**Kick-off: mini pneumatic sprue gripper**

Our dealers supply moulding shops that build their own take-out tooling. They want a small air-operated gripper that seizes the sprue once the mould opens, carries it clear and drops it over the granulator. We plan 3,000 a year.

**Grip**
- Sprues of 3 to 9 mm, standing up to 1 mm off centre. It must not bend them.
- 49 N closing force at 6 bar, both jaws added. Sprue size and force are taken at the middle of the gripping length.
- 0.3 kg payload, with robot accelerations up to 30 m/s² in any direction.
- Sprue surfaces reach 120 °C and are still soft enough to mark.

**Air**
- Dry, filtered air at 6 bar, at most 8, from one valve through one 6 x 4 mm polyurethane tube. Venting that line must release the sprue.
- Fittings are M5. Some frames block the rear end, so the customer needs a second place to connect, on the face.

**Fit**
- Tool frames have 10 mm round clamps, 15 mm deep. Others use two M4 through-screws, 16 mm apart.
- Grippers sit side by side between mould halves: at most 105 mm long with the air fitting, 38 mm wide in any jaw position, and 22 mm thick.
- The jaws reach at least 22 mm past the body, even when shut.
- At most 85 g, since a frame may carry a dozen.

**Life and service**
- Two million cycles.
- Worn gripping faces can be replaced with hand tools.

**Cost**
- €30 factory cost, with tooling spread over five years, so that dealers can sell at about €90.

Processes and suppliers are open.

The designer's answer:

**1. What the sprue asks for**

- A 0.3 kg sprue at 30 m/s² plus gravity pulls with 0.3 × (9.8 + 30) = 12 N.
- At a friction of 0.5, two faces pressed with 24.5 N each hold 24.5 N. The rated 49 N is therefore enough on parallel faces.
- At 8 bar the pistons push a third harder than at 6 bar.
- Each jaw must move at least 5.5 mm at mid-grip to let a 9 mm sprue in, 1 mm off centre.

**2. Swinging jaws, each with its own piston**

Parallel jaws would need slides that resist the tipping moment of a grip more than 20 mm ahead of them. Two pivots do that with two pins, so the jaws swing.

A single piston with a wedge could drive both jaws, but it would close them by equal angles. With a sprue 1 mm off centre, one jaw arrives first and bends it. Two opposed pistons share one chamber instead. Each jaw stops where it meets the sprue, and only differences in friction and leverage push sideways.

The bore lies across the width, where there is room for the strokes. A 12 mm bore in a 15 mm thick body leaves 1.5 mm of wall at each flat.

**3. Bore and lever**

- A 12 mm piston has 113 mm². At 6 bar that is 68 N, or 60 N after an assumed 12% seal drag. At 8 bar it is 80 N.
- The pistons push 17.5 mm behind the pivots. With the jaws shut, the tilted tail face shortens the effective lever to 16 mm.
- The rating point is 25 mm ahead of the pivot, slightly past the pad's middle. Each jaw needs 24.5 × 25 = 0.61 N m there.
- Shut, it gets 60 × 16 less the spring's 33 × 4.6, or 0.81 N m. That makes 65 N for both jaws. Greased friction should leave about 59 N, an estimate to be tested.
- A 10 mm bore would give only about 41 N.

**4. One spring opens both jaws**

A double-acting cylinder needs a second tube, which the brief rules out. One compression spring stands between the jaws, 5.2 mm ahead of the pivots and hidden by the cheeks.

- It gives 25 N open and 33 N shut.
- With the jaws open it still pushes each piston home with 24.8 × 5.2 / 19.4 = 6.6 N, against some 3 N of estimated drag.
- It is 1 mm wire, 7.5 mm outside, with 10 working coils. Its seats are square to it at half travel, which shares the tilt between both ends.

**5. Stops that protect the seals**

- Opening ends when a land on each tail meets its channel floor.
- With no sprue between them, closing ends pad on pad, after 14°. A jaw running ahead of the other stops at 16°, when its heel meets the slot floor.
- At 16° the seal groove's outer end is 9.65 mm from the centre line. The relief round the tail channel begins at about 9.8 mm, so the seal stays in closed bore.
- The tails lie across the bore's mouths and keep the pistons in, so there are no end caps.

**6. Jaws and pads**

The jaws are zinc die castings. Milling 6,000 of this shape a year works against the €30 aim. Each jaw is symmetrical about its middle plane, so one die serves both sides.

Plain bending in the tail at 8 bar, on a 9 mm sprue 1 mm off centre, is about 41 MPa: 80 N × 7 mm on a section 8 × 3.2 mm. The load pulses from zero, so the alternating part is half of that, against a handbook fatigue strength of some 48 MPa for die-cast zinc. A 3 mm radius eases the root.

Each jaw turns on a hardened 3 mm dowel. With the sprue at mid-pad and 8 bar, piston, sprue and spring add up to 80 + 60 + 30 = 170 N, which is 7 MPa over the jaw's 8 mm.

The pads are silicone, for the hot, soft sprue. Shallow flutes leave ribs across them. On a 9 mm sprue the pads stand about 11° open on each side and tend to squeeze it forwards. At a friction of 0.5 the rated force still leaves 49 × (0.49 − 0.19) = 15 N against the 12 N needed.

**7. Body, mounting and air**

The body is turned from aluminium bar, 30 mm across, with its 10 × 15 mm shank in one piece. With the sprue 54 mm ahead, the shank root sees under 10 MPa of plain bending. Two 4.3 mm holes, 16 mm apart, take the M4 screws.

M5 ports in the shank and the face meet in a 2.5 mm airway to the bore. The plug is a headless set screw, sunk in the face port with thread sealant. One with a head and washer would stand 4.5 mm out behind the shank when it is moved there, and a frame that blocks the rear end has no room for that. The barb's 6 mm hexagon leaves too little land for a washer, so an O-ring sits in a recess of the shank port. The face port has no such recess. To feed it, the customer moves the plug to the shank, with fresh sealant, and fits an M5 connector with its own washer. There are no cables. One 6 × 4 tube leaves along the shank's axis.

**Making, at 3,000 a year**

- **Body:** aluminium 6061-T6, turned, then milled, bored, reamed and tapped. It is tumbled and hard anodised, bore included. The layer closes the jaw slot from 8.15 to about 8.12 mm, so it is allowed for.
- **Jaw:** zinc, die-cast with two slides, faced on both sides to 8 mm, and reamed. It needs draft, and a groove and pockets to even the walls.
- **Pad:** silicone, transfer moulded with studs and pull tails, so no glue is used.
- **Piston:** acetal, turned in one chucking, so it is all round.
- **Spring:** spring steel, coiled, ends ground, shot peened and preset.
- **Bought:** lip seals, dowels, plug, barb and O-ring.

**Assembly and service**

1. Grease the bore. Fit a seal to each piston, lips inward, and push one piston into each flank.
2. Thread each pad's tails through its jaw, pull the heads through and snip the tails off.
3. Slide in jaw A and press its greased dowel down to the shoulder, with a shim under the near cheek.
4. Set the spring on jaw A's spigot. Bring in jaw B against it and press in the second dowel.
5. Screw in the plug with thread sealant, let it cure, and fit the barb. Cycle at 2 and 6 bar, test for leaks at 8 bar, and measure the force.

For service, a punch through the 2 mm hole under each dowel drives it out.

**Check against the brief**

- **Closing force, 49 N:** calculated 65 N before joint friction; to be tested.
- **Payload and acceleration:** 15 N of hold against 12 N at the assumed friction; to be tested on real sprues. Nothing keeps the jaws in step, so under a sideways load the sprue may shift until one of them meets its stop. There the less loaded pad still presses with at least 24.5 − 12 = 12.5 N; the blow at the stop belongs in the test.
- **Sprues of 3 to 9 mm, 1 mm off centre:** met as drawn. The open gap at mid-pad is 11.8 mm and 11 mm is needed; the tolerances of jaws, pads and stops must together take less than the 0.3 mm or so that the tilted pads leave beside a round sprue. Nearer the nose it narrows to about 6 mm, so thick sprues belong in the outer half.
- **Not bending the sprue:** the jaws settle independently; the remaining side force is to be tested.
- **120 °C and marking:** silicone suits the heat, as it stands about 200 °C; marking is to be tested.
- **8 bar:** leak test to come.
- **One line, release on venting:** met by calculation, 6.6 N against 3 N; the drag is to be tested. Any loss of air also drops the sprue, hot as it is. The robot's whole path to the granulator must therefore lie behind a fence whose gate stops the robot. We make that a condition of use, stated in the instructions packed with each gripper.
- **Mounting:** met, with a shank of 10 × 15 mm and two 4.3 mm holes 16 mm apart. The hard layer adds 0.025 mm to the shank's diameter, so its turned size must allow for that.
- **M5 connections:** met at the rear, missed on the face. The port is there, and the plug sinks into the shank to free it, but the barb supplied doesn't seal in it, and a connector that also keeps to the thickness is still to be found.
- **Length, 105 mm:** met, 94 mm.
- **Width, 38 mm:** met, 35 mm over the full swing of both tails.
- **Thickness, 22 mm:** met with air at the rear, 15 mm over the flats; missed with air at the face. A connector in the face port must stand no more than 7 mm high to keep to it. Pushed over a 5 mm barb like the rear one, the 6 × 4 tube swells to about √(5² + 6² − 4²) = 6.7 mm and leaves only 0.3 mm of that, so a connector this low has to be found or made, measured with its tube on, and supplied before that port is released, at a cost still to be added. The model doesn't yet have this connector.
- **Reach, 22 mm:** met, 25.7 mm shut.
- **Mass, 85 g:** estimated at 67 g; to be weighed.
- **Two million cycles:** to be tested. The spring is the weak spot. Its wire reaches an estimated 810 MPa when the jaws shut on nothing, so it depends on the peening. On a 3 mm sprue the shear swings between 390 and 710 MPa, a range to be checked against the wire's fatigue diagram before release.
- **Pad replacement:** hand tools and a punch should do; to be tried.
- **€30:** not costed; it needs quotes for the parts, and for the tooling spread over 15,000 grippers. The single jaw die, the bar-turned body, the capless bore and the bought fittings serve it.

design.py (build123d, millimetres) builds the pieces and their assembly, and ends with product, the parts list, where each made piece names the folder of its shop programs. Its other words: bodies: what moves as one, the first standing still; joins: how the copies of a body hold; joints: a tree, each at 0 in the pose drawn; stops: copies that meet at the end of a range; followers: pushed along until they touch; springs: their two ends; order: each copy with the way it comes from, and how far; show: about six seconds of the product at work; stands: false if it is held, hung or bolted down; mounted: what a wall, door or bench holds; part_of: the larger machine; carries: the load of its use; yearly: how many are made in a year; spec: the ratings, loads, sizes and flows of such a product; drives: what moves each axis; tools: tool points with their payload.

FILE: design.py
"""Mini pneumatic sprue gripper: angular, single-acting, normally open.

Air between two opposed pistons in a cross bore pushes the jaw tails out, so the padded tips swing in.
One spring between the jaws opens them and pushes the pistons home.
Like all of its kind it is not self-centring: the jaws settle on a sprue where it stands in the mould, and don't bend it.
"""
import math

from build123d import *


# Body: turned from round bar, with two flats. X runs from the rear face to the nose.
BODY_D = 30
BODY_L = 42.5
BODY_T = 15  # across the flats
NOSE_R = 8
REAR_CHAMFER = 1
SHANK_D = 10  # for the 10 mm clamps of a tool frame
SHANK_L = 15
SHANK_CHAMFER = 0.5
SHANK_ROOT_R = 0.5
MOUNT_X = 4
MOUNT_PITCH = 16
MOUNT_D = 4.3  # close clearance for M4, ISO 273
MOUNT_CHAMFER = 0.2
LEAD_IN = 0.3  # on pin holes
ANODISE = 0.025  # hard layer; half of it grows outward, so a bore or slot closes by this much
SLOT_W = 8.15  # guides both jaws, before anodising
SLOT_X = 27  # its floor stops the heels
CHANNEL_W = 8.3  # clears the tails
CHANNEL_Y = 10.5  # its floor stops the tails
CHANNEL_R = 3
STEP_X = 23  # from here to the slot the floor steps down, clear of the tail's root
STEP_DEPTH = 1

# Cylinder and air ways
BORE_D = 12  # H7 over the hard anodising, on which seals and pistons run
BORE_X = 13.5
BORE_HALF = 12.8  # from the middle to the lead-in; the mouth is 12.9 at its narrowest, for a lip of 12.4
BORE_LEAD_ANGLE = 30  # lets the seal lip in
EASE = 0.4  # each channel's edges stand back this far from the bore, twice what the lip can swell
EASE_W = 6  # the relief is a curved slot of this width
EASE_R = (BORE_D - EASE_W) / 2 + EASE
EASE_ARC = 72  # it runs out well past both corners of the channel
PORT_D = 5  # M5 x 0.8 pneumatic port
PORT_PITCH = 0.8
PORT_CORE = PORT_D - PORT_PITCH
PORT_X = 4
PORT_CHAMFER = 0.1  # past the thread's roots; it leaves a connector's washer its seat
PORT_THREAD_L = 7
PORT_DRILL_L = 8.5
GLAND_D = 5.2  # recess in the shank port; it squeezes the barb's O-ring by 20%
GLAND_L = 1.3
GLAND_LEAD = 0.35  # length of its lead-in
AIRWAY_D = 2.5  # from the shank port to the middle of the bore
DRILL_POINT = 140

# Pivots
PIVOT_X = 31
PIVOT_Y = 10.5
PIN_D = 3  # ISO 8734
PIN_OVER = 0.005  # the middle of m6
PIN_L = 14
PIN_LEAD = (0.5, 15)  # length and angle, at both ends
PIN_SUNK = 0.2  # below the face, when it stands on its shoulder
PIN_DIMPLE_D = 1.7
PIN_DIMPLE_DEPTH = 0.5
PIN_SEAT_D = 2.99  # reamed P7 for the press fit, 0.008 to 0.024 tight
KNOCK_OUT_D = 2  # through the shoulder, for a punch
PIN_BEARING_D = 3.05  # reamed for the running fit

# Jaw: the pivot is the origin, X runs along the pad and Y outward.
OPEN_ANGLE = 14  # from open until the pads meet
SWING = 16  # from open until the heel stops
JAW_T = 8  # both sides are faced
JAW_L = 36.8
JAW_DRAFT = 1
JAW_EDGE = 0.3  # leads the jaw into the slot
TIP_R = 1
BACK_Y = 6.1
BACK_KNEE_X = -3.5
BACK_KNEE_R = 10
BACK_ANGLE = 16.5
TAIL_L = 20.5
TAIL_TAPER = 7  # square to the piston halfway to where the pads meet
TAIL_LAND = (13.5, 3.3)  # ends of the opening stop, behind the pivot
ROOT_R = 3  # where the tail is bent hardest: under 50 MPa at 8 bar
HEEL = (6.5, 8)  # ends of the closing stop, inward of the pivot
HEEL_W = 2.5
THROAT_REAR = 4.4  # the throat's floor carries the spring, and ends this far behind its axis
THROAT_R = 0.9
SPIGOT_D = 5.2  # centres the spring's end coil
SPIGOT_L = 2
CORNER_R = 0.5
HUB_POCKET_AT = (4.8, 0.3)  # cores the hub out from both sides, under the cheeks
HUB_POCKET_D = 3
GROOVE_W = 4.6  # cores the finger out and takes the stud heads
WEB_T = 2.3  # between the groove and the pad, and between the hub's pockets
CORE_DRAFT = 3
CORE_R = 0.3  # round the spigot and the floors of groove and pockets

# Pad
PAD_X = 23.2  # its middle, from the pivot
PAD_L = 28
PAD_T = 2.5
PAD_W = 7.4
PAD_BEVEL = (2, 0.4)  # length and depth, at both ends
RIB_PITCH = 2.4
FLUTES = 9  # between the ribs
FLUTE_R = 0.8
FLUTE_DEPTH = 0.25
STUDS = 3
STUD_PITCH = 10.5
STUD_HOLE_D = 2.7
STUD_HOLE_LEAD = 0.5  # the countersink is wider than the head
STUD_D = STUD_HOLE_D - 0.1
STUD_HEAD_D = 3.5
STUD_HEAD_L = 1.8
STUD_L = WEB_T - 0.2  # stretched when fitted, so that it draws the pad onto its seat
PULL_D = 1.6  # a moulded tail on each head draws it through the jaw, and is then snipped off
PULL_L = 14  # it stands over 4 out of the jaw's back before the rear head enters its hole
SEAT_Y = PAD_T - PIVOT_Y  # closed pads meet on the centre line

# Piston and lip seal
PISTON_D = BORE_D - 0.1
PISTON_L = 9.6  # the pips stay 0.6 apart when the tails are down
PISTON_CHAMFER = 0.3
DOME_R = 15
PIP_D = 4  # keeps the chamber open to the airway
PIP_L = 0.3
FLANGE_L = 1.2
SEAL_D = 8  # groove for a 12 x 8 x 2.5 piston lip seal
SEAL_L = 2.5
SEAL_GROOVE_L = 3
SEAL_LIP = 0.2  # each lip presses by this, 17% in all
SEAL_BACK = PIP_L + FLANGE_L + SEAL_GROOVE_L

# Opening spring: 3.7 N/mm, 25 N open and 33 N shut. Free, it is only 3.6 mean diameters long, and can't buckle between its seats.
# With its bow, the wire's shear goes from 390 MPa open to 710 on a 3 mm sprue and 810 shut.
SPRING_X = 36.2
SPRING_D = 7.5
SPRING_WIRE = 1
SPRING_COILS = 10
SPRING_FREE = 23.7
SPRING_SPAN = 17  # between the middles of its seats, with the jaws open
SPRING_TILT = OPEN_ANGLE / 2  # the seats are square to it halfway to where the pads meet

# Fittings. The plug is a set screw in thread sealant, and sinks into either port; the barb is tightened to 0.8 N m, metal on metal, over an O-ring.
PLUG_L = 5  # it ends short of the airway
PLUG_AF = 2.5
PLUG_SOCKET_L = 2
PLUG_SUNK = 0.5  # below the face
BARB_AF = 6
BARB_CORNER_D = 6.8
BARB_HEX_L = 2.5
BARB_THREAD_L = 7  # with its undercut
BARB_UNDERCUT_D = 3.6  # carries the O-ring
BARB_NECK_D = 4  # for 6 x 4 polyurethane tube
BARB_NECK_L = 1.5
BARB_RIDGE_D = 5
BARB_RIDGE_L = 2.7
BARB_TIP_D = 3.4
O_RING = (3.5, 1)  # bore and cord

# Ratings. Bore, seals, domes and pins are greased at assembly.
WORK_BAR = 6
MAX_BAR = 8
PISTON_AREA = math.pi * BORE_D**2 / 4
SEAL_LOSS = 0.12  # share of the air's force that the seal's drag takes; vented it drags 3 N, and the spring pushes each piston home with 6.6 N
WORK_NEWTONS, MAX_NEWTONS = (round(PISTON_AREA * bar / 10 * (1 - SEAL_LOSS)) for bar in (WORK_BAR, MAX_BAR))  # from each piston
GRIP_NEWTONS = 49  # rated, both jaws summed, at the working pressure; they give 62 on a 3 mm sprue
GRIP_ARM = 25  # from the pivot to where the grip is rated
PAYLOAD_KG = 0.3

UP = (Align.CENTER, Align.CENTER, Align.MIN)
DOWN = (Align.CENTER, Align.CENTER, Align.MAX)


def tan(degrees):
    return math.tan(math.radians(degrees))


def on_jaw(x, y, closed=0):
    """The jaw's point that lies x ahead of the pivot and y outward of it, once it has closed by that angle."""
    point = Vector(x, y).rotate(Axis.Z, closed - OPEN_ANGLE)
    return point.X, point.Y


def piston_y(closed):
    """Where the piston's pip stands while its dome touches a jaw that has closed by that angle."""
    lean = math.radians(TAIL_TAPER - closed)
    face = TAIL_LAND[0] * math.sin(math.radians(TAIL_TAPER))
    dome_centre = PIVOT_Y + (face - DOME_R - (PIVOT_X - BORE_X) * math.sin(lean)) / math.cos(lean)
    return dome_centre + DOME_R - PISTON_L


def stroke(closed):
    return round(piston_y(closed) - piston_y(0), 2)


MOUNTS = [(MOUNT_X, side * MOUNT_PITCH / 2) for side in (1, -1)]
PIVOTS = [(PIVOT_X, side * PIVOT_Y) for side in (1, -1)]
STUD_XS = [(k - (STUDS - 1) / 2) * STUD_PITCH for k in range(STUDS)]
INWARD = Vector(*on_jaw(0, -1))  # toward the other jaw, while they are open
SPRING_SEAT = Plane(on_jaw(SPRING_X - PIVOT_X, SPRING_SPAN / 2 - PIVOT_Y), on_jaw(1, 0, SPRING_TILT), on_jaw(0, -1, SPRING_TILT))
SPRING_L = round(SPRING_SPAN - SPRING_D * tan(SPRING_TILT), 1)  # it bows by 0.8 either way, but is drawn straight, between the seats' near edges


def port_section(gland):
    """Half section of an M5 port, mouth at the origin and the hole toward -Y; the thread begins under the gland, if it has one."""
    if gland:
        top = -GLAND_L
        mouth = [(PORT_D / 2, top), (GLAND_D / 2, top), (GLAND_D / 2, -GLAND_LEAD), (GLAND_D / 2 + GLAND_LEAD * tan(BORE_LEAD_ANGLE), 0)]
    else:
        top = 0
        mouth = [(PORT_D / 2, -PORT_CHAMFER), (PORT_D / 2 + PORT_CHAMFER, 0)]
    with BuildSketch() as section:
        Polygon(
            (0, 0),
            (0, top - PORT_DRILL_L - PORT_CORE / 2 / tan(DRILL_POINT / 2)),
            (PORT_CORE / 2, top - PORT_DRILL_L),
            (PORT_CORE / 2, top - PORT_THREAD_L),
            (PORT_D / 2, top - PORT_THREAD_L),
            *mouth,
            align=None,
        )
    return section.sketch


def make_body():
    radius = BODY_D / 2
    with BuildPart() as body:
        # turned blank
        with BuildSketch() as blank:
            Polygon((-SHANK_L, 0), (BODY_L, 0), (BODY_L, radius), (0, radius), (0, SHANK_D / 2), (-SHANK_L, SHANK_D / 2), align=None)
            fillet(blank.vertices().sort_by_distance((BODY_L, radius))[0], NOSE_R)
            fillet(blank.vertices().sort_by_distance((0, SHANK_D / 2))[0], SHANK_ROOT_R)
            chamfer(blank.vertices().sort_by_distance((0, radius))[0], REAR_CHAMFER)
            chamfer(blank.vertices().sort_by_distance((-SHANK_L, SHANK_D / 2))[0], SHANK_CHAMFER)
        revolve(axis=Axis.X)
        # flats
        split(bisect_by=Plane.XY.offset(BODY_T / 2), keep=Keep.BOTTOM)
        split(bisect_by=Plane.XY.offset(-BODY_T / 2), keep=Keep.TOP)
        # mounting holes, chamfered on both flats
        for flat in (Plane.XY, Plane.XY.rotated((180, 0, 0))):
            with Locations(flat.offset(BODY_T / 2)):
                with Locations(*MOUNTS):
                    CounterSinkHole(MOUNT_D / 2, MOUNT_D / 2 + MOUNT_CHAMFER, BODY_T / 2, 90)
        # pin seats, with a shoulder in the far cheek
        with Locations(Plane.XY.offset(BODY_T / 2)):
            with Locations(*PIVOTS):
                CounterSinkHole(PIN_SEAT_D / 2, PIN_SEAT_D / 2 + LEAD_IN, PIN_SUNK + PIN_L, 90)
                Hole(KNOCK_OUT_D / 2)
        # cylinder bore, with a lead-in at each flank
        mouth = BORE_D / 2 + (radius - BORE_HALF) * tan(BORE_LEAD_ANGLE)
        with BuildSketch():
            with Locations((BORE_X, 0)):
                Polygon((0, -radius), (mouth, -radius), (BORE_D / 2, -BORE_HALF), (BORE_D / 2, BORE_HALF), (mouth, radius), (0, radius), align=None)
        revolve(axis=Axis((BORE_X, 0, 0), (0, 1, 0)), mode=Mode.SUBTRACT)
        # shank port, face port and the airway that joins them to the bore
        for mouth_at, outward, gland in (((-SHANK_L, 0, 0), (-1, 0, 0), True), ((PORT_X, 0, BODY_T / 2), (0, 0, 1), False)):
            across = Vector(0, 1, 0)
            with BuildSketch(Plane(mouth_at, across, across.cross(Vector(outward)))):
                add(port_section(gland))
            revolve(axis=Axis(mouth_at, outward), mode=Mode.SUBTRACT)
        with BuildSketch(Plane.YZ.offset(-SHANK_L)):
            Circle(AIRWAY_D / 2)
        extrude(amount=SHANK_L + BORE_X, mode=Mode.SUBTRACT)
        # jaw slot through the nose
        with BuildSketch(Plane.YZ.offset(SLOT_X)):
            Rectangle(BODY_D, SLOT_W)
        extrude(amount=BODY_L - SLOT_X, mode=Mode.SUBTRACT)
        for side in (1, -1):
            # tail channel from the slot to the bore, and the step in its floor
            for rear, floor in ((BORE_X - CHANNEL_R, CHANNEL_Y), (STEP_X, CHANNEL_Y - STEP_DEPTH)):
                with BuildSketch(Plane((rear, side * floor, 0), (1, 0, 0), (0, side, 0))):
                    RectangleRounded(SLOT_X + CHANNEL_R - rear, CHANNEL_W, CHANNEL_R, align=(Align.MIN, Align.CENTER))
                extrude(amount=radius, mode=Mode.SUBTRACT)
            # the seal's lip passes the channel on its way in: the edges are relieved, and a ramp leads it back into the bore
            with BuildSketch(Plane((BORE_X, side * CHANNEL_Y, 0), (1, 0, 0), (0, -side, 0))) as relief:
                with BuildLine(mode=Mode.PRIVATE) as path:
                    CenterArc((0, 0), EASE_R, -EASE_ARC / 2, EASE_ARC)
                SlotArc(path.edge(), EASE_W)
            extrude(amount=2 * EASE, taper=BORE_LEAD_ANGLE, mode=Mode.SUBTRACT)
            extrude(relief.sketch, amount=radius, dir=(0, side, 0), mode=Mode.SUBTRACT)
    return body.part


def jaw_underside():
    """All that lies inward of the jaw: along the tail's face and land, round the heel and throat, and along the pad's seat."""
    land_y, heel_x = CHANNEL_Y - PIVOT_Y, SLOT_X - PIVOT_X
    past_tail = Vector(on_jaw(-TAIL_LAND[0] - TAIL_L / 2, land_y - TAIL_L / 2 * tan(TAIL_TAPER)))
    land_rear, land_front = (on_jaw(-x, land_y) for x in TAIL_LAND)
    heel_root, heel_end = (on_jaw(heel_x, -y, SWING) for y in HEEL)
    toe = on_jaw(heel_x + HEEL_W, -HEEL[1], SWING)
    seat = (PAD_X - PAD_L / 2, SEAT_Y)
    throat_rear = SPRING_SEAT.origin - SPRING_SEAT.x_dir * THROAT_REAR
    throat_front = (seat[0], throat_rear.Y - (seat[0] - throat_rear.X) * tan(OPEN_ANGLE - SPRING_TILT))
    past_tip = Vector(JAW_L + TIP_R, SEAT_Y)
    away = INWARD * JAW_L
    with BuildSketch() as underside:
        Polygon(past_tip, seat, throat_front, throat_rear, toe, heel_end, heel_root, land_front, land_rear, past_tail, past_tail + away, past_tip + away, align=None)
        for corners, radius in (([land_front], ROOT_R), ([throat_rear, throat_front], THROAT_R), ([heel_end, toe, seat], CORNER_R)):
            fillet([underside.vertices().sort_by_distance(corner)[0] for corner in corners], radius)
    return underside.sketch


def jaw_groove():
    """The groove in the finger's back; it runs out at the tip."""
    with BuildPart() as groove:
        with BuildSketch(Plane((PAD_X + STUD_PITCH / 2, SEAT_Y + WEB_T, 0), (1, 0, 0), (0, 1, 0))):
            SlotCenterToCenter(STUDS * STUD_PITCH, GROOVE_W)
        extrude(amount=BACK_Y - SEAT_Y, taper=-CORE_DRAFT)
        fillet(groove.edges().group_by(Axis.Y)[0], CORE_R)
    return groove.part


def jaw_spigot():
    """The peg on the spring's seat, tapered so that it leaves the die and leads the spring on."""
    top = SPIGOT_D / 2 - SPIGOT_L * tan(SPRING_TILT + CORE_DRAFT)
    with BuildPart() as spigot:
        with BuildSketch(Plane(SPRING_SEAT.origin, SPRING_SEAT.x_dir, (0, 0, -1))) as section:
            foot = SPIGOT_D / 2 + CORE_R
            Polygon((0, -CORE_R), (foot, -CORE_R), (foot, 0), (SPIGOT_D / 2, 0), (top, SPIGOT_L), (0, SPIGOT_L), align=None)
            fillet([section.vertices().sort_by_distance(corner)[0] for corner in ((SPIGOT_D / 2, 0), (top, SPIGOT_L))], CORE_R)
        revolve(axis=Axis(SPRING_SEAT.origin, SPRING_SEAT.z_dir))
    return spigot.part


def make_jaw():
    tip_y = BACK_Y - (JAW_L - BACK_KNEE_X) * tan(BACK_ANGLE)
    with BuildPart() as jaw:
        # back and ends, drafted both ways from the parting
        with BuildSketch() as outline:
            Polygon((-TAIL_L, -PIVOT_Y), (JAW_L, -PIVOT_Y), (JAW_L, tip_y), (BACK_KNEE_X, BACK_Y), (-TAIL_L, BACK_Y), align=None)
            fillet([outline.vertices().sort_by_distance(corner)[0] for corner in ((JAW_L, tip_y), (-TAIL_L, BACK_Y))], TIP_R)
            fillet(outline.vertices().sort_by_distance((BACK_KNEE_X, BACK_Y))[0], BACK_KNEE_R)
        extrude(amount=JAW_T / 2, taper=JAW_DRAFT)
        # the working faces come square from a slide
        extrude(jaw_underside(), amount=JAW_T, both=True, mode=Mode.SUBTRACT)
        chamfer(jaw.faces().sort_by(Axis.Z)[-1].edges(), JAW_EDGE)
        with BuildSketch(Plane.XY.offset(JAW_T / 2)):
            with Locations(HUB_POCKET_AT):
                Circle(HUB_POCKET_D / 2)
        extrude(amount=(WEB_T - JAW_T) / 2, taper=CORE_DRAFT, mode=Mode.SUBTRACT)
        fillet(jaw.faces().filter_by(Plane.XY).sort_by(Axis.Z)[1].edges(), CORE_R)
        mirror(about=Plane.XY)
        add(jaw_groove(), mode=Mode.SUBTRACT)
        add(jaw_spigot())
        # holes for the pad's studs
        with Locations(Plane((PAD_X, SEAT_Y, 0), (1, 0, 0), (0, -1, 0))):
            with GridLocations(STUD_PITCH, 0, STUDS, 1):
                CounterSinkHole(STUD_HOLE_D / 2, STUD_HOLE_D / 2 + STUD_HOLE_LEAD, WEB_T + CORE_R, 90)
        # pivot bearing
        for side in (Plane.XY, Plane.XY.rotated((180, 0, 0))):
            with Locations(side.offset(JAW_T / 2)):
                CounterSinkHole(PIN_BEARING_D / 2, PIN_BEARING_D / 2 + LEAD_IN, JAW_T / 2, 90)
    return jaw.part


def pad_stud(tail_l):
    """A barbed stud whose head runs out into the pull tail."""
    top = STUD_L + STUD_HEAD_L
    with BuildPart() as stud:
        with BuildSketch(Plane.XZ):
            with BuildLine():
                Polyline((PULL_D / 2, top), (0, top), (0, 0), (STUD_D / 2, 0), (STUD_D / 2, STUD_L), (STUD_HEAD_D / 2, STUD_L))
                TangentArc((STUD_HEAD_D / 2, STUD_L), (PULL_D / 2, top), tangent=(0, 1))
            make_face()
        revolve(axis=Axis.Z)
        if tail_l:
            extrude(stud.faces().sort_by(Axis.Z)[-1], amount=tail_l)
    return stud.part


def make_pad(tail_l=0):
    """The back lies on z = 0, with the studs above and the ribbed face below. It is moulded with tails of PULL_L, and drawn as fitted, without them."""
    end, (bevel_l, bevel_t) = PAD_L / 2, PAD_BEVEL
    with BuildPart() as pad:
        with BuildSketch(Plane.XZ):
            Polygon((-end, 0), (-end, bevel_t - PAD_T), (bevel_l - end, -PAD_T), (end - bevel_l, -PAD_T), (end, bevel_t - PAD_T), (end, 0), align=None)
            with Locations((0, FLUTE_DEPTH - PAD_T - FLUTE_R)):
                with GridLocations(RIB_PITCH, 0, FLUTES, 1):
                    Circle(FLUTE_R, mode=Mode.SUBTRACT)
        extrude(amount=PAD_W / 2, both=True)
        with GridLocations(STUD_PITCH, 0, STUDS, 1):
            add(pad_stud(tail_l))
    return pad.part


def make_piston():
    """The pip lies on z = 0 and the dome points up."""
    radius = PISTON_D / 2
    rim = PISTON_L - DOME_R + math.sqrt(DOME_R**2 - radius**2)
    with BuildPart() as piston:
        with BuildSketch(Plane.XZ):
            with BuildLine():
                Polyline((0, PISTON_L), (0, 0), (PIP_D / 2, 0), (PIP_D / 2, PIP_L), (radius - PISTON_CHAMFER, PIP_L), (radius, PIP_L + PISTON_CHAMFER), (radius, rim))
                RadiusArc((radius, rim), (0, PISTON_L), -DOME_R)
            make_face()
            with Locations((SEAL_D / 2, SEAL_BACK)):
                Rectangle(radius, SEAL_GROOVE_L, align=(Align.MIN, Align.MAX), mode=Mode.SUBTRACT)
        revolve(axis=Axis.Z)
    return piston.part


def make_piston_seal():
    """U-cup: the heel lies on z = 0 and the lips open downward, toward the air."""
    inner, outer = SEAL_D / 2, BORE_D / 2
    middle, wide = (inner + outer) / 2, outer - inner
    with BuildPart() as seal:
        with BuildSketch(Plane.XZ):
            Polygon(
                (inner, 0),
                (inner, -0.4 * SEAL_L),
                (inner - SEAL_LIP, -0.85 * SEAL_L),
                (middle - 0.25 * wide, -SEAL_L),
                (middle, -0.5 * SEAL_L),
                (middle + 0.25 * wide, -SEAL_L),
                (outer + SEAL_LIP, -0.85 * SEAL_L),
                (outer - (BORE_D - PISTON_D) / 2, -0.4 * SEAL_L),
                (outer - (BORE_D - PISTON_D) / 2, 0),
                align=None,
            )
        revolve(axis=Axis.Z)
    return seal.part


def ring(outside, inside, height):
    with BuildPart() as part:
        with BuildSketch():
            Circle(outside / 2)
            Circle(inside / 2, mode=Mode.SUBTRACT)
        extrude(amount=height)
    return part.part


def make_spring():
    return ring(SPRING_D, SPRING_D - 2 * SPRING_WIRE, SPRING_L)


def make_barb_o_ring():
    bore, cord = O_RING
    with BuildPart() as o_ring:
        Torus((bore + cord) / 2, cord / 2)
    return o_ring.part


def make_pivot_pin():
    lead_l, lead_angle = PIN_LEAD
    with BuildPart() as pin:
        Cylinder((PIN_D + PIN_OVER) / 2, PIN_L)
        barrel = pin.faces().filter_by(GeomType.CYLINDER)[0]
        chamfer(pin.edges().filter_by(GeomType.CIRCLE), lead_l, lead_l * tan(lead_angle), reference=barrel)
        with Locations(*pin.faces().filter_by(Plane.XY)):
            Cone(0, PIN_DIMPLE_D / 2, PIN_DIMPLE_DEPTH, align=DOWN, mode=Mode.SUBTRACT)
    return pin.part


def hexagon_stud(across_flats, across_corners, head_l, thread_l):
    """An M5 stud under a hexagon whose corners are turned off; the hexagon bears on z = 0."""
    with BuildPart() as stud:
        with BuildSketch():
            RegularPolygon(across_flats / 2, 6, major_radius=False)
            Circle(across_corners / 2, mode=Mode.INTERSECT)
        extrude(amount=head_l)
        crown = 0.48 * across_flats
        Cone(crown + head_l / tan(30), crown, head_l, align=UP, mode=Mode.INTERSECT)
        Cylinder(PORT_D / 2, thread_l, align=DOWN)
        chamfer(stud.edges().group_by(Axis.Z)[0], PORT_PITCH / 2)
    return stud.part


def make_plug():
    """A headless set screw; its socket opens on z = 0."""
    with BuildPart() as plug:
        Cylinder(PORT_D / 2, PLUG_L, align=DOWN)
        chamfer(plug.edges().filter_by(GeomType.CIRCLE), PORT_PITCH / 2)
        with BuildSketch():
            RegularPolygon(PLUG_AF / 2, 6, major_radius=False)
        extrude(amount=-PLUG_SOCKET_L, mode=Mode.SUBTRACT)
    return plug.part


def make_hose_barb():
    with BuildPart() as barb:
        add(hexagon_stud(BARB_AF, BARB_CORNER_D, BARB_HEX_L, BARB_THREAD_L))
        with Locations((0, 0, -GLAND_L)):
            add(ring(PORT_D, BARB_UNDERCUT_D, GLAND_L), mode=Mode.SUBTRACT)
        with Locations((0, 0, BARB_HEX_L)):
            Cylinder(BARB_NECK_D / 2, BARB_NECK_L, align=UP)
        for k, small in enumerate((BARB_NECK_D, BARB_TIP_D)):
            with Locations((0, 0, BARB_HEX_L + BARB_NECK_L + k * BARB_RIDGE_L)):
                Cone(BARB_RIDGE_D / 2, small / 2, BARB_RIDGE_L, align=UP)
        Hole(AIRWAY_D / 2)
    return barb.part


# Places. The gripper lies on its back flat; side B is side A turned over about the shank's axis.
AXIS_Z = BODY_T / 2
SIDE_A = Location((0, 0, AXIS_Z))
SIDE_B = Location((0, 0, AXIS_Z), (180, 0, 0))
JAW_AT = Location((PIVOT_X, PIVOT_Y, 0), (0, 0, OPEN_ANGLE))
PAD_AT = JAW_AT * Location((PAD_X, SEAT_Y, 0), (-90, 0, 0))
PISTON_AT = Location((BORE_X, piston_y(0), 0), (-90, 0, 0))
SEAL_AT = PISTON_AT * Location((0, 0, SEAL_BACK))
FACE_PORT = Location((PORT_X, 0, BODY_T))
SHANK_PORT = Location((-SHANK_L, 0, AXIS_Z), (0, -90, 0))

if __name__ == "__main__":
    jaw, pad, piston, seal, pin = make_jaw(), make_pad(), make_piston(), make_piston_seal(), make_pivot_pin()
    assembly = Compound(children=[
        SIDE_A * make_body(),  # Body-1
        SIDE_A * JAW_AT * jaw,  # Jaw-1
        SIDE_B * JAW_AT * jaw,  # Jaw-2
        SIDE_A * PAD_AT * pad,  # Pad-1
        SIDE_B * PAD_AT * pad,  # Pad-2
        SIDE_A * PISTON_AT * piston,  # Piston-1
        SIDE_B * PISTON_AT * piston,  # Piston-2
        SIDE_A * SEAL_AT * seal,  # Piston seal-1
        SIDE_B * SEAL_AT * seal,  # Piston seal-2
        *[Location((x, y, BODY_T - PIN_SUNK - PIN_L / 2)) * pin for x, y in PIVOTS],  # Pivot pin
        Location((SPRING_X, -SPRING_L / 2, AXIS_Z), (-90, 0, 0)) * make_spring(),  # Spring-1
        FACE_PORT * Location((0, 0, -PLUG_SUNK)) * make_plug(),  # Plug-1
        SHANK_PORT * Location((0, 0, -GLAND_L / 2)) * make_barb_o_ring(),  # Barb O-ring-1
        SHANK_PORT * Rot(0, 0, 30) * make_hose_barb(),  # Hose barb-1
    ])

SIDES = [("A", 1, 1, SIDE_A), ("B", 2, -1, SIDE_B)]  # name, copy, sign of y, place
BARB_END_X = -SHANK_L - BARB_HEX_L - BARB_NECK_L - 2 * BARB_RIDGE_L


def male_thread(length, undercut=0):
    return [{"male": True, "d": PORT_D, "pitch": PORT_PITCH, "from": [0, 0, -undercut], "to": [0, 0, -length]}]


def grip_point(side):
    return [round(v, 2) for v in (side * PAD_AT * Location((0, 0, -PAD_T))).position]


def grip(jaw_a, jaw_b, seconds):
    return {"move": {"piston A": stroke(jaw_a), "piston B": stroke(jaw_b)}, "seconds": seconds}


product = {
    "name": "Mini pneumatic sprue gripper",
    "yearly": 3000,
    "part_of": "tool frame of a sprue picking robot",
    "stands": False,
    "mounted": ["Body-1"],
    "pieces": {
        "Body": {"folder": "body", "material": "aluminium 6061-T6", "finish": "#121316 anodised"},
        "Jaw": {"folder": "jaw", "material": "zinc", "finish": "#6e7173 blasted zinc"},
        "Pad": {"folder": "pad", "material": "silicone", "finish": "#9c1730 rubber"},
        "Piston": {"folder": "piston", "material": "acetal (POM)", "finish": "white plastic"},
        "Spring": {"folder": "spring", "material": "spring steel", "finish": "black phosphated steel"},
        "Piston seal": {"bought": "pneumatic piston lip seal 12 x 8 x 2.5, NBR u-cup, 10 bar", "material": "rubber NBR", "finish": "black rubber", "grams": 0.15},
        "Pivot pin": {"bought": "hardened dowel pin 3 m6 x 14, dimpled ends, steel, ISO 8734", "material": "hardened steel, 60 HRC", "finish": "ground steel", "grams": 0.77},
        "Plug": {"bought": "set screw M5 x 5, hexagon socket 2.5, flat point, steel, ISO 4026", "material": "steel", "finish": "black steel", "grams": 0.5, "threads": male_thread(PLUG_L)},
        "Hose barb": {"bought": "miniature hose barb M5 x 7, undercut for an O-ring, for 4 mm bore, hexagon 6, nickel-plated brass", "material": "brass", "finish": "nickel", "grams": 1.4, "threads": male_thread(BARB_THREAD_L, GLAND_L)},
        "Barb O-ring": {"bought": "ORING 3.5x1", "material": "rubber NBR", "finish": "black rubber"},
    },
    "bodies": {
        "body": ["Body-1"],
        **{f"jaw {s}": [f"Jaw-{n}", f"Pad-{n}"] for s, n, _, _ in SIDES},
        **{f"piston {s}": [f"Piston-{n}", f"Piston seal-{n}"] for s, n, _, _ in SIDES},
    },
    "joins": [
        *[[f"Pivot pin-{n}", "Body-1", "press"] for _, n, _, _ in SIDES],
        *[[f"Pad-{n}", f"Jaw-{n}", "snap"] for _, n, _, _ in SIDES],
    ],
    "joints": [
        *[{"name": f"piston {s}", "type": "slide", "on": "body", "moves": f"piston {s}", "at": [BORE_X, y * PISTON_L / 2, AXIS_Z], "axis": [0, y, 0], "range": [0, stroke(SWING)]} for s, _, y, _ in SIDES],
        *[{"name": f"jaw {s}", "type": "hinge", "on": "body", "moves": f"jaw {s}", "at": [PIVOT_X, y * PIVOT_Y, AXIS_Z], "axis": [0, 0, -y], "range": [0, SWING]} for s, _, y, _ in SIDES],
    ],
    "followers": [{"joint": f"jaw {s}", "between": [f"Jaw-{n}", f"Piston-{n}"], "toward": -1} for s, n, _, _ in SIDES],
    # The jaws' stops end the pistons' strokes too. Both jaws together stop earlier, pad on pad.
    "stops": [{"joint": f"jaw {s}", "at": end, "between": [f"Jaw-{n}", "Body-1"]} for s, n, _, _ in SIDES for end in (0, SWING)],
    "springs": [{"copy": "Spring-1", "from": ["jaw B", [SPRING_X, -SPRING_SPAN / 2, AXIS_Z]], "to": ["jaw A", [SPRING_X, SPRING_SPAN / 2, AXIS_Z]]}],
    # Supply: dry, filtered air at 6 bar (8 at most) from a 3/2 valve on the robot, through 6 x 4 tube to the barb.
    # Both pistons work from that one chamber; venting it, as the robot's stop circuit may, opens the jaws. Nothing is electric.
    "drives": [
        {"joint": f"piston {s}", "by": ["Body-1", f"Piston-{n}"], "rated": WORK_NEWTONS, "peak": MAX_NEWTONS, "speed": 150, "brake": False}
        for s, n, _, _ in SIDES
    ],
    "tools": [{"on": "Pad-1", "at": grip_point(SIDE_A), "payload_kg": PAYLOAD_KG}],
    "carries": [{"on": ["Pad-1", "Pad-2"], "newtons": round(PAYLOAD_KG * 9.81)}],
    "order": [
        {"put": ["Body-1"]},
        *[step for s, n, y, _ in SIDES for step in (
            {"group": f"piston {s}", "steps": [{"put": [f"Piston-{n}"]}, {"put": [f"Piston seal-{n}"], "from": [0, -y, 0], "travel": 10}]},
            {"put": [f"@piston {s}"], "from": [0, y, 0], "travel": 20},
        )],
        # each pad's tails are threaded through its jaw, wetted, pulled until the heads spring out behind the web, and snipped off
        {"group": "jaw A", "steps": [{"put": ["Jaw-1"]}, {"put": ["Pad-1"], "from": [tan(OPEN_ANGLE), -1, 0], "travel": 10}]},
        {"put": ["@jaw A"], "from": [0, 1, 0], "travel": 20},
        {"put": ["Pivot pin-1"], "from": [0, 0, 1], "travel": 20},  # greased, down to its shoulder, with a shim under the near cheek
        {"put": ["Spring-1"], "from": [0, -1, 0], "travel": 30},
        {"group": "jaw B", "steps": [{"put": ["Jaw-2"]}, {"put": ["Pad-2"], "from": [tan(OPEN_ANGLE), 1, 0], "travel": 10}]},
        {"put": ["@jaw B"], "from": [0, -1, 0], "travel": 20},  # it compresses the spring, and is held until its pin is in
        {"put": ["Pivot pin-2"], "from": [0, 0, 1], "travel": 20},
        {"put": ["Plug-1"], "from": [0, 0, 1], "travel": 10},  # with thread sealant
        {"group": "barb", "steps": [{"put": ["Hose barb-1"]}, {"put": ["Barb O-ring-1"], "from": [1, 0, 0], "travel": 10}]},
        {"put": ["@barb"], "from": [-1, 0, 0], "travel": 10},
    ],
    "show": [
        grip(OPEN_ANGLE, OPEN_ANGLE, 1),  # shut, pad on pad
        grip(OPEN_ANGLE, OPEN_ANGLE, 0.5),
        grip(0, 0, 1),
        grip(7, 7, 0.7),  # as on a 6 mm sprue
        grip(11, 3, 0.7),  # the jaws settle off centre
        grip(0, 0, 0.7),  # vented
        grip(OPEN_ANGLE, OPEN_ANGLE, 0.7),
        grip(0, 0, 0.7),
    ],
    "spec": {
        "grams": 67,
        "size": [94, 31.2, None],
        "mates": [["Body-1", "M5"]],
        "loads": [
            {"in": "Body-1", "bar": MAX_BAR},
            *[{"on": f"Jaw-{n}", "newtons": round(MAX_NEWTONS * (PIVOT_X - BORE_X) / PAD_X), "way": [0, y, 0], "at": grip_point(side)} for _, n, y, side in SIDES],
        ],
        "work": [{"drive": f"piston {s}", "by": "fluid", "out": f"jaw {s}", "travel": OPEN_ANGLE, "newtons": GRIP_NEWTONS / 2 * GRIP_ARM, "rated": WORK_NEWTONS} for s, _, _, _ in SIDES],
        "flows": [{"of": "air", "bar": MAX_BAR, "in": [BARB_END_X + 1, 0, AXIS_Z], "out": [BORE_X - PIP_D, 0, AXIS_Z], "bore": 2}],
    },
}
